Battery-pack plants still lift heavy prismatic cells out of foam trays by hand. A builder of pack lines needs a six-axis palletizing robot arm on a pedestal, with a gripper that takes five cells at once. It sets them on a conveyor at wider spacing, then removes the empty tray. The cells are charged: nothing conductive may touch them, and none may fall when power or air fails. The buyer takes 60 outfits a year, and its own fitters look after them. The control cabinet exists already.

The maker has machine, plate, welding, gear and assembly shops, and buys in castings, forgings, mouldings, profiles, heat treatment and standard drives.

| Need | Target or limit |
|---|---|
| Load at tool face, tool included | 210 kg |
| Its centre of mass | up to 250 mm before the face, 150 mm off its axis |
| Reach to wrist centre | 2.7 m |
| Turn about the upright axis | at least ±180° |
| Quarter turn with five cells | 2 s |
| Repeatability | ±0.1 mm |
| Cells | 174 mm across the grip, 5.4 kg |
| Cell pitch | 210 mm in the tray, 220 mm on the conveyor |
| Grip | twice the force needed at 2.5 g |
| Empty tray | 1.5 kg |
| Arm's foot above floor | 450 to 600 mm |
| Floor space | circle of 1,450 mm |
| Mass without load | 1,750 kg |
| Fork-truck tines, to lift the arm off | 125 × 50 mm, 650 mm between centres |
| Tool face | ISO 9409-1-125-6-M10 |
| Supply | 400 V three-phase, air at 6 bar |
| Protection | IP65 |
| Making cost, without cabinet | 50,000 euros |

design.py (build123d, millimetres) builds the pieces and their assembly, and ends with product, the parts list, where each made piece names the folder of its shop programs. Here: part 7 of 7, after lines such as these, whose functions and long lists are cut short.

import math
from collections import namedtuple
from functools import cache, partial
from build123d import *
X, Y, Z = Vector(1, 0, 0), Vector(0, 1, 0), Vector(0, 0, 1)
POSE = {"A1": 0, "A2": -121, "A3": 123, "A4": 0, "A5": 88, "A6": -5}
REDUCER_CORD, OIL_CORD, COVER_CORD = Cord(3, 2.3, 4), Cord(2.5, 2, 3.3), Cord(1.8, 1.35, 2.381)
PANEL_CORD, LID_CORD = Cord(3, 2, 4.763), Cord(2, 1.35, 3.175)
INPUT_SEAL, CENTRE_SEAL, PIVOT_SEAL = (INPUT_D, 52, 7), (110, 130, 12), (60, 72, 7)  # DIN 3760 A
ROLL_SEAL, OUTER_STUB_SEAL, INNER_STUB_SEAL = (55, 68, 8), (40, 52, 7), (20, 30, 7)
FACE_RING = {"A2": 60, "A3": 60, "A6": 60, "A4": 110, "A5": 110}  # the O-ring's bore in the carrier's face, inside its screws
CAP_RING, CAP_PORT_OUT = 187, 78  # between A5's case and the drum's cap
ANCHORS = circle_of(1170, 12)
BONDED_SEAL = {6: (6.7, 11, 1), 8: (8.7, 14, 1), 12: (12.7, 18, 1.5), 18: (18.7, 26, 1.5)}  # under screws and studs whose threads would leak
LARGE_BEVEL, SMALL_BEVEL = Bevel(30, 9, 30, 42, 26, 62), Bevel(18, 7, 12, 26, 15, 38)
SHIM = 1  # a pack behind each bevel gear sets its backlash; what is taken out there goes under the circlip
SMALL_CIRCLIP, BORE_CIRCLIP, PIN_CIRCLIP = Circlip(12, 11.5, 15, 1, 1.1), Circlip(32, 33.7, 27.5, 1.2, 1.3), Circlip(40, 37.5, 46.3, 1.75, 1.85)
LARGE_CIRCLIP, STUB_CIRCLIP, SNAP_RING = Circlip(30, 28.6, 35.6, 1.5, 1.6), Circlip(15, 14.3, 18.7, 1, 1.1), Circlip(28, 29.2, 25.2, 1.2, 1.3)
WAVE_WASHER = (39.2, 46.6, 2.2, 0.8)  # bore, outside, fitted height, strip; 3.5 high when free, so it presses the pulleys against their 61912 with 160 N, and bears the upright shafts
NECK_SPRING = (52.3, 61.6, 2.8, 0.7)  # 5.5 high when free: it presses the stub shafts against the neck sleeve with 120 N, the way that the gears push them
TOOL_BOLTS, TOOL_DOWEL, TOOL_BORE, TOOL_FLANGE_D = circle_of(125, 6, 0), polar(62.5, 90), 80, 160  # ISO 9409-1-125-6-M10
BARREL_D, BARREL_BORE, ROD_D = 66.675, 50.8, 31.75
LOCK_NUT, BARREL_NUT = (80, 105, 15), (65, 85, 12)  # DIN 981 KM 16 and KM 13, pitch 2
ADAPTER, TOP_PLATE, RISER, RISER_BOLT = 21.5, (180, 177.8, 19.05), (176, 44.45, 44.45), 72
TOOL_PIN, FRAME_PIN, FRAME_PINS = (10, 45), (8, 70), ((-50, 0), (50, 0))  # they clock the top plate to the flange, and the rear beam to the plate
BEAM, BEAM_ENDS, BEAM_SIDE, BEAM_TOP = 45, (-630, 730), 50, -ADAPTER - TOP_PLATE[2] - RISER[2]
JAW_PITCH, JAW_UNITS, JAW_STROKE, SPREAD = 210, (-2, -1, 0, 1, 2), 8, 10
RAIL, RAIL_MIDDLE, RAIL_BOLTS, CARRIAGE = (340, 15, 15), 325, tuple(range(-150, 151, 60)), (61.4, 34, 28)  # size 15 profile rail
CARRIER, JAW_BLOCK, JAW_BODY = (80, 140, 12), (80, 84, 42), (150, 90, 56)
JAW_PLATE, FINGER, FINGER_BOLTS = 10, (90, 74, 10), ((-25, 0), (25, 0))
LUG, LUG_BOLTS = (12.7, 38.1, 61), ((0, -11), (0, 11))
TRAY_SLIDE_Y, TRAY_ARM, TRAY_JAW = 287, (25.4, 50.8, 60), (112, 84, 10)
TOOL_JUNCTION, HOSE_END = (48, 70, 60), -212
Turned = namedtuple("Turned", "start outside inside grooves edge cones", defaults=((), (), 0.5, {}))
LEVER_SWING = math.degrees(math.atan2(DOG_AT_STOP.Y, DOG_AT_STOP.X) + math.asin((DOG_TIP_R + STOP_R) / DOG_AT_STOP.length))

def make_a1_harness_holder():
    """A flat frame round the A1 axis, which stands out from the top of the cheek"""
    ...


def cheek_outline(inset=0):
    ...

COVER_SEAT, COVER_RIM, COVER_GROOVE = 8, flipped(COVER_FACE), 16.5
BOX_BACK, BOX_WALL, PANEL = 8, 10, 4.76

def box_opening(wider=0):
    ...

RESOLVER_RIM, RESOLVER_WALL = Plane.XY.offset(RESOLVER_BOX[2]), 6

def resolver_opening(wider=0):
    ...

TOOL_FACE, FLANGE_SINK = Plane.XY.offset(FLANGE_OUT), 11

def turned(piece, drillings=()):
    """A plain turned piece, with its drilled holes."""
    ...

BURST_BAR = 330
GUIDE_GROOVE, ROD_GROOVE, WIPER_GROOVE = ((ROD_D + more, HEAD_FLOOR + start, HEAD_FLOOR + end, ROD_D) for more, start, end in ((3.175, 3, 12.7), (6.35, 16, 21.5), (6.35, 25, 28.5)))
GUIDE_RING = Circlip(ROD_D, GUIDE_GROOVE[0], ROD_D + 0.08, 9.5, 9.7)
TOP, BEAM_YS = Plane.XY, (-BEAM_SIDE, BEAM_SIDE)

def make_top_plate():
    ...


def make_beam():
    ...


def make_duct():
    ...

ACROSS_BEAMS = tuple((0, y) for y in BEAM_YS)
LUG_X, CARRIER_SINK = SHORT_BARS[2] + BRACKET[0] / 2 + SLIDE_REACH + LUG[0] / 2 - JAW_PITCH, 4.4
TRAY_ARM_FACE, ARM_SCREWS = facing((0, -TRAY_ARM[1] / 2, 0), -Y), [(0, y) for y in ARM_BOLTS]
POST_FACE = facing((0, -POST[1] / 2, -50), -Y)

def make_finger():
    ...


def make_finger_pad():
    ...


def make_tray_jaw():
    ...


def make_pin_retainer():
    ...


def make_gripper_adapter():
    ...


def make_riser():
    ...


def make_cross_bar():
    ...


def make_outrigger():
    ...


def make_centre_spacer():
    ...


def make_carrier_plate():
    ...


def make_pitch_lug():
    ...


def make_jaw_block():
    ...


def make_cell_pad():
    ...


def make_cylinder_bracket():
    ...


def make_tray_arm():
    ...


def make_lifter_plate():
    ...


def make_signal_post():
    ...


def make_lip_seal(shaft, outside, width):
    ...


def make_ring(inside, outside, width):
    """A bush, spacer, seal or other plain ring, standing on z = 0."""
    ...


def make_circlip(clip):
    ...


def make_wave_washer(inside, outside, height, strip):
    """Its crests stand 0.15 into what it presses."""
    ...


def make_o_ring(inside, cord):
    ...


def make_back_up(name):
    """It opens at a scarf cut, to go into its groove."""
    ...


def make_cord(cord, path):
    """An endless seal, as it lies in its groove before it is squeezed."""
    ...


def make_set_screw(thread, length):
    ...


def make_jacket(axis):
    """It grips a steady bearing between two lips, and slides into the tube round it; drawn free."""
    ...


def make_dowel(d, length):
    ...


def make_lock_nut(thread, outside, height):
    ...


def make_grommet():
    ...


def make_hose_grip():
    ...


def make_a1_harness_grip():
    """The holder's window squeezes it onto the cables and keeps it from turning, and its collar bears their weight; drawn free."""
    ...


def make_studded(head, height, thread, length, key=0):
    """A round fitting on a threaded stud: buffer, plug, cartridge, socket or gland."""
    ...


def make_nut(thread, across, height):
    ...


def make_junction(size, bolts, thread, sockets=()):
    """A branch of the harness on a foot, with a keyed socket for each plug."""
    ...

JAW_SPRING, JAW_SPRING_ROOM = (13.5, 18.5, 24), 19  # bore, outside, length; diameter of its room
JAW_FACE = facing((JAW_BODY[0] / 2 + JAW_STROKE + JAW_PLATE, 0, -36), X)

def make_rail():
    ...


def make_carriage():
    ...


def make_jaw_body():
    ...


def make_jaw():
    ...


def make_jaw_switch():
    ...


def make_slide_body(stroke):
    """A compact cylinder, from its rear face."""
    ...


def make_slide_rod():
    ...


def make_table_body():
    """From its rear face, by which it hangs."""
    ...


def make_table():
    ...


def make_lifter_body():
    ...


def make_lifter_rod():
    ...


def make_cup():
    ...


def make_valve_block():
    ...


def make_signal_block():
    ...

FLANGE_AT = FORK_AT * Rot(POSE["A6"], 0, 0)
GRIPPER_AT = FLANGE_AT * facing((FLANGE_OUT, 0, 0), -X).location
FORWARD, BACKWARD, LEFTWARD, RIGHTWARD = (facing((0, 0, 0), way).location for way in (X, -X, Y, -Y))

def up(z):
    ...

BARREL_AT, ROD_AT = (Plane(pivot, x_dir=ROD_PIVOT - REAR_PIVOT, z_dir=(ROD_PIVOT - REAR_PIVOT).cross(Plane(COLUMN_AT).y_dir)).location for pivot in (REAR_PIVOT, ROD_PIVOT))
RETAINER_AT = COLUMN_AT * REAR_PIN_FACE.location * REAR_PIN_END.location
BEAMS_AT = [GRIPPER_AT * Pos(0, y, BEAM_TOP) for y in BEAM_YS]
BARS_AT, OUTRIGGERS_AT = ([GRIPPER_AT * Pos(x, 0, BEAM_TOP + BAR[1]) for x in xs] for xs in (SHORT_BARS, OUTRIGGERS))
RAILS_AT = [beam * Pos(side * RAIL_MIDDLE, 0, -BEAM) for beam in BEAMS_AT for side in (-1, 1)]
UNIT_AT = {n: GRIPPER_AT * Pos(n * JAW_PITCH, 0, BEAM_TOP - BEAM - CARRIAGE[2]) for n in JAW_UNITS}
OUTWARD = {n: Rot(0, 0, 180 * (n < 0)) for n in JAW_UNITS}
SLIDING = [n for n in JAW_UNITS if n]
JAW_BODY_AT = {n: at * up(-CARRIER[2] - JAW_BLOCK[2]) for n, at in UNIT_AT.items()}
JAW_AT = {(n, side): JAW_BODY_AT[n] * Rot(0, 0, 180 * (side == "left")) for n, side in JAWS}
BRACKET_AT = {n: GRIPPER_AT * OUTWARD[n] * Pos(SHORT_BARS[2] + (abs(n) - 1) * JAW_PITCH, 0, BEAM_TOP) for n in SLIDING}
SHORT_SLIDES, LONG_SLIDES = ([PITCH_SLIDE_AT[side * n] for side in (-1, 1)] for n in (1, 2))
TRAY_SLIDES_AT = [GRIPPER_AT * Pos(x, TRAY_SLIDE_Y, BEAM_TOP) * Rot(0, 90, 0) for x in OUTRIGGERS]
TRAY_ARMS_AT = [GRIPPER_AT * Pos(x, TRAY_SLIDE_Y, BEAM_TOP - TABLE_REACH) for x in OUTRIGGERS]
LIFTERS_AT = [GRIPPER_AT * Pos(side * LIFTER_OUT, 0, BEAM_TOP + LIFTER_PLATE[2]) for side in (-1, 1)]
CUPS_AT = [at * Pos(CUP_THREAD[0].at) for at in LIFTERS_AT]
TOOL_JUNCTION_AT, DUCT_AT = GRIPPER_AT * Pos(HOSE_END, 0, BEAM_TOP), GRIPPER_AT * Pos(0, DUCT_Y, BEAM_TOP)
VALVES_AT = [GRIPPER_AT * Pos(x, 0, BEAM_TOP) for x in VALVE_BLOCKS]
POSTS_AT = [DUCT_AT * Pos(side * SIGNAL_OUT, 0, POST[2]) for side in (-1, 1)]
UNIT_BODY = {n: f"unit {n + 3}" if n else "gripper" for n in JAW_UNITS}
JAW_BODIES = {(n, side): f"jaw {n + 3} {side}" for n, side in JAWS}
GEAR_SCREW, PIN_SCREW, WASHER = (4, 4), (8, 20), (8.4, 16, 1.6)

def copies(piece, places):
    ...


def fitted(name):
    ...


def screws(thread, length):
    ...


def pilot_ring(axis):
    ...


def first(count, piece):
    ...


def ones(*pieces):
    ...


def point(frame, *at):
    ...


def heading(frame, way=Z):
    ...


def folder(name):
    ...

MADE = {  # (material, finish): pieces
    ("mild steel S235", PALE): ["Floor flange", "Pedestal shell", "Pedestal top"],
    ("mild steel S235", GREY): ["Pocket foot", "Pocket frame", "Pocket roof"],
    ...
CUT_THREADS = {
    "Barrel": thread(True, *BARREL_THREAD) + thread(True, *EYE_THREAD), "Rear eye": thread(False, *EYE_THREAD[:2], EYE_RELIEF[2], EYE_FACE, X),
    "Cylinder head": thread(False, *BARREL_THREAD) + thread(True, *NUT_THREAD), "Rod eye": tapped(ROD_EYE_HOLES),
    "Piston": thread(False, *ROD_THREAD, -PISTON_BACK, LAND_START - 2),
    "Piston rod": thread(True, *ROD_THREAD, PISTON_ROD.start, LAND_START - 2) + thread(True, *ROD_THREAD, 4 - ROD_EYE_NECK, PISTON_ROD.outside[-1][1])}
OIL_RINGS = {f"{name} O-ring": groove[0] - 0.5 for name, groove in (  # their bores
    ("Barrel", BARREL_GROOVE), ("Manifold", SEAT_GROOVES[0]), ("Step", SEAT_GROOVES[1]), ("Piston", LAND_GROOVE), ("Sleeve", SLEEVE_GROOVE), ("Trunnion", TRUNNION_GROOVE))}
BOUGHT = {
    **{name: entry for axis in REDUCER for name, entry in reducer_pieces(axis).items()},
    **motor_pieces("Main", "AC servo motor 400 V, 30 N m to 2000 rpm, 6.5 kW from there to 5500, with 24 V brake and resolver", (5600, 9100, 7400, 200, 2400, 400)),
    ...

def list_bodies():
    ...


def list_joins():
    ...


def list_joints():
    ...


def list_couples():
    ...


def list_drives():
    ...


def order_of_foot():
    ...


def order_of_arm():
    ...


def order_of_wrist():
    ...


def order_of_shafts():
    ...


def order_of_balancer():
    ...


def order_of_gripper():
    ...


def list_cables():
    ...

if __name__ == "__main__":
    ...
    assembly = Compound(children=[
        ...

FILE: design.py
        RETAINER_AT * make_pin_retainer(),  # Pin retainer-1
        GRIPPER_AT * make_gripper_adapter(),  # Gripper adapter-1
        FLANGE_AT * FORWARD * TOOL_FACE.location * Pos(*TOOL_DOWEL, -10) * make_dowel(*TOOL_PIN),  # Tool dowel-1
        *copies(make_dowel(*FRAME_PIN), fitted("Frame dowel")),  # Frame dowel

        GRIPPER_AT * up(-ADAPTER) * make_top_plate(),  # Top plate-1
        *copies(make_riser(), [at * up(RISER[2]) for at in BEAMS_AT]),  # Riser
        *copies(make_beam(), BEAMS_AT),  # Beam
        DUCT_AT * make_duct(),  # Cable duct-1
        *copies(make_cross_bar(), BARS_AT),  # Cross bar
        *copies(make_outrigger(), OUTRIGGERS_AT),  # Outrigger
        *copies(make_rail(), RAILS_AT),  # Rail
        *copies(make_carriage(), [UNIT_AT[n] * Pos(0, y, CARRIAGE[2]) for n in SLIDING for y in BEAM_YS]),  # Carriage
        *copies(make_centre_spacer(), [at * up(-BEAM) for at in BEAMS_AT]),  # Centre spacer
        *copies(make_carrier_plate(), [UNIT_AT[n] * OUTWARD[n] for n in JAW_UNITS]),  # Carrier plate
        *copies(make_pitch_lug(), [UNIT_AT[n] * OUTWARD[n] * Pos(LUG_X, 0, LUG[2]) for n in SLIDING]),  # Pitch lug
        *copies(make_jaw_block(), [at * up(-CARRIER[2]) for at in UNIT_AT.values()]),  # Jaw block
        *copies(make_jaw_body(), JAW_BODY_AT.values()),  # Air gripper body
        *copies(make_jaw(), JAW_AT.values()),  # Air gripper jaw
        *copies(make_cell_pad(), [at * up(-JAW_BODY[2]) for at in JAW_BODY_AT.values()]),  # Cell pad
        *copies(make_finger(), [at * JAW_FACE.offset(FINGER[2]).location for at in JAW_AT.values()]),  # Finger
        *copies(make_cylinder_bracket(), BRACKET_AT.values()),  # Cylinder bracket
        *copies(make_table_body(), TRAY_SLIDES_AT),  # Slide table body
        *copies(make_table(), TRAY_SLIDES_AT),  # Slide table
        *copies(make_slide_body(SPREAD), SHORT_SLIDES),  # Short cylinder
        *copies(make_slide_rod(), SHORT_SLIDES),  # Short cylinder rod
        *copies(make_slide_body(2 * SPREAD), LONG_SLIDES),  # Long cylinder
        *copies(make_slide_rod(), LONG_SLIDES),  # Long cylinder rod
        *copies(make_tray_arm(), TRAY_ARMS_AT),  # Tray arm
        *copies(make_tray_jaw(), [at * TRAY_ARM_FACE.offset(TRAY_JAW[2]).location for at in TRAY_ARMS_AT]),  # Tray jaw
        *copies(make_lifter_plate(), LIFTERS_AT),  # Lifter plate
        *copies(make_lifter_body(), LIFTERS_AT),  # Lifter cylinder
        *copies(make_lifter_rod(), LIFTERS_AT),  # Lifter rod
        *copies(make_cup(), CUPS_AT),  # Suction cup
        TOOL_JUNCTION_AT * make_junction(TOOL_JUNCTION, ACROSS_BEAMS, 6),  # Tool junction-1
        *copies(make_valve_block(), VALVES_AT),  # Valve block
        *copies(make_signal_post(), POSTS_AT),  # Signal post
        *copies(make_signal_block(), [at * POST_FACE.location for at in POSTS_AT]),  # Signal block
        *copies(make_finger_pad(), fitted("Finger pad")),  # Finger pad
        *copies(make_jaw_switch(), fitted("Jaw switch")),  # Jaw switch
        *copies(make_ring(*JAW_SPRING), fitted("Jaw spring")),  # Jaw spring
        *copies(make_grommet(), fitted("Grommet")),  # Grommet
        *copies(make_ring(*WASHER), fitted("Beam washer")),  # Beam washer
        *copies(turned(Turned(-12, [(6, 0), (14, 6), (6, 24)])), fitted("Earth stud")),  # Earth stud
        *copies(make_nut(6, 10, 5.2), fitted("Earth nut")),  # Earth nut
        *copies(make_hose_grip(), fitted("Hose grip")),  # Hose grip
        *copies(make_a1_harness_holder(), fitted("A1 harness holder")),  # A1 harness holder
        *copies(make_a1_harness_grip(), fitted("A1 harness grip")),  # A1 harness grip
        *copies(make_cord(PANEL_CORD, box_opening(BOX_WALL / 2)), fitted("Panel seal")),  # Panel seal
        *copies(make_cord(LID_CORD, resolver_opening(RESOLVER_WALL / 2)), fitted("Lid seal")),  # Lid seal
        *copies(make_cord(COVER_CORD, cheek_outline(COVER_GROOVE)), fitted("Cover seal")),  # Cover seal
        *copies(make_ring(*BONDED_SEAL[6]), fitted("Bonded seal M6")),  # Bonded seal M6
        *copies(make_ring(*BONDED_SEAL[8]), fitted("Bonded seal M8")),  # Bonded seal M8
        *copies(make_ring(*BONDED_SEAL[12]), fitted("Bonded seal M12")),  # Bonded seal M12
        *copies(make_ring(*BONDED_SEAL[18]), fitted("Bonded seal M18")),  # Bonded seal M18
        *copies(make_lip_seal(*INPUT_SEAL), fitted("Input seal")),  # Input seal
        *copies(make_lip_seal(*CENTRE_SEAL), fitted("Centre seal")),  # Centre seal
        *copies(make_lip_seal(*PIVOT_SEAL), fitted("Pivot seal")),  # Pivot seal
        *copies(make_lip_seal(*OUTER_STUB_SEAL), fitted("Outer stub seal")),  # Outer stub seal
        *copies(make_lip_seal(*INNER_STUB_SEAL), fitted("Inner stub seal")),  # Inner stub seal
        *copies(make_o_ring(pilot_ring("A1"), REDUCER_CORD), fitted("A1 case O-ring")),  # A1 case O-ring
        *copies(make_o_ring(pilot_ring("A3"), REDUCER_CORD), fitted("A3 case O-ring")),  # A3 case O-ring
        *copies(make_o_ring(pilot_ring("A4"), REDUCER_CORD), fitted("A4 case O-ring")),  # A4 case O-ring
        *copies(make_o_ring(pilot_ring("A6"), REDUCER_CORD), fitted("A6 case O-ring")),  # A6 case O-ring
        *copies(make_o_ring(FACE_RING["A2"], REDUCER_CORD), fitted("Small face O-ring")),  # Small face O-ring
        *copies(make_o_ring(FACE_RING["A4"], REDUCER_CORD), fitted("Large face O-ring")),  # Large face O-ring
        *copies(make_o_ring(CAP_RING, REDUCER_CORD), fitted("Cap O-ring")),  # Cap O-ring
        *copies(make_ring(LARGE_BEVEL.bore + 0.1, 36, SHIM), fitted("Large shim")),  # Large shim
        *copies(make_ring(SMALL_BEVEL.bore + 0.1, 18, SHIM), fitted("Small shim")),  # Small shim
        *copies(make_set_screw(*GEAR_SCREW), fitted("Gear set screw")),  # Gear set screw
        *copies(make_circlip(SMALL_CIRCLIP), fitted("Small circlip")),  # Small circlip
        *copies(make_circlip(BORE_CIRCLIP), fitted("Bore circlip")),  # Bore circlip
        *copies(make_circlip(STUB_CIRCLIP), fitted("Stub circlip")),  # Stub circlip
        *copies(make_circlip(SNAP_RING), fitted("Snap ring")),  # Snap ring
        *copies(make_jacket("A5"), fitted("A5 steady jacket")),  # A5 steady jacket
        *copies(make_jacket("A6"), fitted("A6 steady jacket")),  # A6 steady jacket
        *copies(make_wave_washer(*WAVE_WASHER), fitted("Wave washer")),  # Wave washer
        *copies(make_wave_washer(*NECK_SPRING), fitted("Neck wave washer")),  # Neck wave washer
        *copies(make_circlip(LARGE_CIRCLIP), fitted("Large circlip")),  # Large circlip
        *copies(make_o_ring(OIL_RINGS["Barrel O-ring"], OIL_CORD), fitted("Barrel O-ring")),  # Barrel O-ring
        *copies(make_o_ring(OIL_RINGS["Manifold O-ring"], OIL_CORD), fitted("Manifold O-ring")),  # Manifold O-ring
        *copies(make_o_ring(OIL_RINGS["Step O-ring"], OIL_CORD), fitted("Step O-ring")),  # Step O-ring
        *copies(make_o_ring(OIL_RINGS["Piston O-ring"], OIL_CORD), fitted("Piston O-ring")),  # Piston O-ring
        *copies(make_back_up("Barrel"), fitted("Barrel back-up ring")),  # Barrel back-up ring
        *copies(make_back_up("Manifold"), fitted("Manifold back-up ring")),  # Manifold back-up ring
        *copies(make_back_up("Step"), fitted("Step back-up ring")),  # Step back-up ring
        *copies(make_back_up("Piston"), fitted("Piston back-up ring")),  # Piston back-up ring
        *copies(make_o_ring(OIL_RINGS["Sleeve O-ring"], OIL_CORD), fitted("Sleeve O-ring")),  # Sleeve O-ring
        *copies(make_o_ring(OIL_RINGS["Trunnion O-ring"], OIL_CORD), fitted("Trunnion O-ring")),  # Trunnion O-ring
        *copies(make_circlip(GUIDE_RING), fitted("Guide ring")),  # Guide ring
        *copies(make_ring(ROD_D - 0.8, WIPER_GROOVE[0], 2.6), fitted("Rod wiper")),  # Rod wiper
        *copies(make_lock_nut(*LOCK_NUT), fitted("Lock nut")),  # Lock nut
        *copies(make_lock_nut(*BARREL_NUT), fitted("Barrel nut")),  # Barrel nut
        *copies(make_studded(17, 30, 12, 9), fitted("Filling coupling")),  # Filling coupling
        *copies(make_studded(11, 2, 8, 8), fitted("Vent filter")),  # Vent filter
        *copies(make_set_screw(*PIN_SCREW), fitted("Pin set screw")),  # Pin set screw
        *screws(3, 6),  # Screw M3x6
        *screws(4, 10),  # Screw M4x10
        *screws(4, 12),  # Screw M4x12
        *screws(4, 20),  # Screw M4x20
        *screws(5, 10),  # Screw M5x10
        *screws(5, 12),  # Screw M5x12
        *screws(5, 25),  # Screw M5x25
        *screws(5, 35),  # Screw M5x35
        *screws(5, 40),  # Screw M5x40
        *screws(5, 70),  # Screw M5x70
        *screws(6, 16),  # Screw M6x16
        *screws(6, 20),  # Screw M6x20
        *screws(6, 25),  # Screw M6x25
        *screws(6, 30),  # Screw M6x30
        *screws(6, 35),  # Screw M6x35
        *screws(6, 40),  # Screw M6x40
        *screws(6, 50),  # Screw M6x50
        *screws(6, 65),  # Screw M6x65
        *screws(6, 70),  # Screw M6x70
        *screws(8, 16),  # Screw M8x16
        *screws(8, 20),  # Screw M8x20
        *screws(8, 25),  # Screw M8x25
        *screws(8, 35),  # Screw M8x35
        *screws(8, 50),  # Screw M8x50
        *screws(8, 100),  # Screw M8x100
        *screws(8, 110),  # Screw M8x110
        *screws(10, 20),  # Screw M10x20
        *screws(10, 25),  # Screw M10x25
        *screws(10, 40),  # Screw M10x40
        *screws(10, 45),  # Screw M10x45
        *screws(10, 60),  # Screw M10x60
        *screws(10, 70),  # Screw M10x70
        *screws(12, 35),  # Screw M12x35
        *screws(12, 100),  # Screw M12x100
        *screws(12, 110),  # Screw M12x110
        *screws(16, 35),  # Screw M16x35
        *screws(16, 50),  # Screw M16x50
        *screws(16, 55),  # Screw M16x55
    ])

    def pose(a1, a2, a3, a4=0, a6=0):
        """Axis values, with the flange looking down."""
        return {axis: value - POSE[axis] for axis, value in zip(POSE, (a1, a2, a3, a4, 90 - a2 - a3, a6))}

    grip, release = ({body: travel for body in JAW_BODIES.values()} for travel in (4, 0))
    spread, gather = ({UNIT_BODY[n]: abs(n) * travel for n in SLIDING} for travel in (SPREAD, 0))
    product = {
        "name": "Six-axis palletizing robot with cell gripper",
        "yearly": 60,  # as an outfit, with pedestal and cell gripper
        "pieces": {**{name: {"folder": folder(name), "material": material, "finish": finish, **({"threads": CUT_THREADS[name]} if name in CUT_THREADS else {})}
                      for (material, finish), names in MADE.items() for name in names}, **BOUGHT},
        "bodies": list_bodies(),
        # The motor plate, the wrist motors and the connector box sit on flange sealant, which isn't drawn
        # A1 to A4 each have their own oil. A5, A6 and the bevel and spur gears between them share one fill, shut in by the stub seals, the pivot seal and the cover's cord.
        "joins": list_joins(),
        # The ranges are the bare arm's. A1, A2, A3 and A5 end on buffers, which hold a drive's peak torque and are renewed after a hit; the controller brakes before them.
        "joints": list_joints(),
        "loops": [{"between": ["balancer rod", "link arm"], "at": point(ROD_AT), "axis": heading(ROD_AT, Y)}],
        "followers": [{"joint": "stop lever", "between": ones("Stop lever", "Stop dog"), "pushed": True}],
        "stops": [{"joint": "stop lever", "at": side * LEVER_SWING, "between": ["Stop lever-1", f"Buffer-{k}"]} for k, side in ((5, 1), (6, -1))],
        "couples": list_couples(),
        "drives": list_drives(),
        "tools": [{"on": "Tool flange-1", "at": point(GRIPPER_AT), "payload_kg": 210}],
        # Rails, all from the cabinet, which is left out; it fuses each, and its two-channel stop circuit takes the torque away and drops the brakes.
        #   motor socket: six servo channels, 400 V three-phase; A1 to A3 26 A (60 A peak) on 4 mm2, A4 to A6 10 A (23 A peak) on 1.5 mm2; brakes 24 V, 6 A in all
        #   data socket: 24 V, 0.5 A and the bus, for the resolver board, which has a fuse of its own; tool socket: 24 V, 2 A, the tool's bus and air at 6 bar
        # A1 and A2 motors and brakes: a cable each from the motor socket. A3 to A6: the motor hose to the harness junction, then a cable each.
        # Earth: a core in each motor's cable, and studs on panel, base, column, link arm and forearm.
        # Resolvers and winding sensors: board inputs J2 and J3 (A1, A2) by a cable each, J4 to J7 (A3 to A6) by the resolver trunk and the junction.
        # Gripper: the tool hose to the tool junction, air and bus from there to both valve blocks, and the bus on to the signal blocks, which read the jaw switches.
        # The valve blocks' inputs read their vacuum switches, and a sensor on each lifter, pitch cylinder and tray slide.
        # The valves are bistable and their check valves keep the air in, so the jaws stay shut when power or air fails.
        # If that air leaks, the grippers' closing springs alone hold the cells.
        # The hoses, cables and earth wire that pass A1 are robot grades, rated for a twist of 360 degrees a metre each way, and are greased between transit and grip.
        # The tool hose hangs free over the wrist; while it is fitted, the cell's program keeps A4 and A6 within half a turn
        "cables": list_cables(),
        "order": order_of_foot() + order_of_arm() + order_of_wrist() + order_of_shafts() + order_of_balancer() + order_of_gripper(),
        "show": [
            {"move": pose(0, -62, 118), "seconds": 1.3}, {"move": grip, "seconds": 0.3}, {"move": pose(0, -85, 105), "seconds": 0.8},
            {"move": {**pose(-90, -80, 100, 15, -90), **spread}, "seconds": 1.3}, {"move": pose(-90, -66, 106, 0, -90), "seconds": 0.7},
            {"move": release, "seconds": 0.3}, {"move": {**dict.fromkeys(POSE, 0), **gather}, "seconds": 1.5}],
        "stands": False,
        "mounted": ["Floor flange-1", *first(len(ANCHORS), "Floor anchor")],
        # 1080 kg for the arm; 420 for the pedestal and 50 for the gripper are estimates
        "spec": {"grams": 1550000, "volts": 400, "ip": 65, "mates": [["Tool flange-1", "PCD 125"]],
                 "loads": [*[{"in": vessel, "bar": BURST_BAR} for vessel in ones("Barrel", "Cylinder head", "Manifold")],
                           {"on": "Rear pin-1", "newtons": 31000, "at": point(BARREL_AT), "way": heading(BARREL_AT, X)},
                           {"on": "Rod pin-1", "newtons": 31000, "at": point(ROD_AT), "way": heading(ROD_AT, -X)},
                           {"on": "Finger-1", "newtons": 675, "at": point(fitted("Finger pad")[0]), "way": heading(fitted("Finger pad")[0])}]},
    }
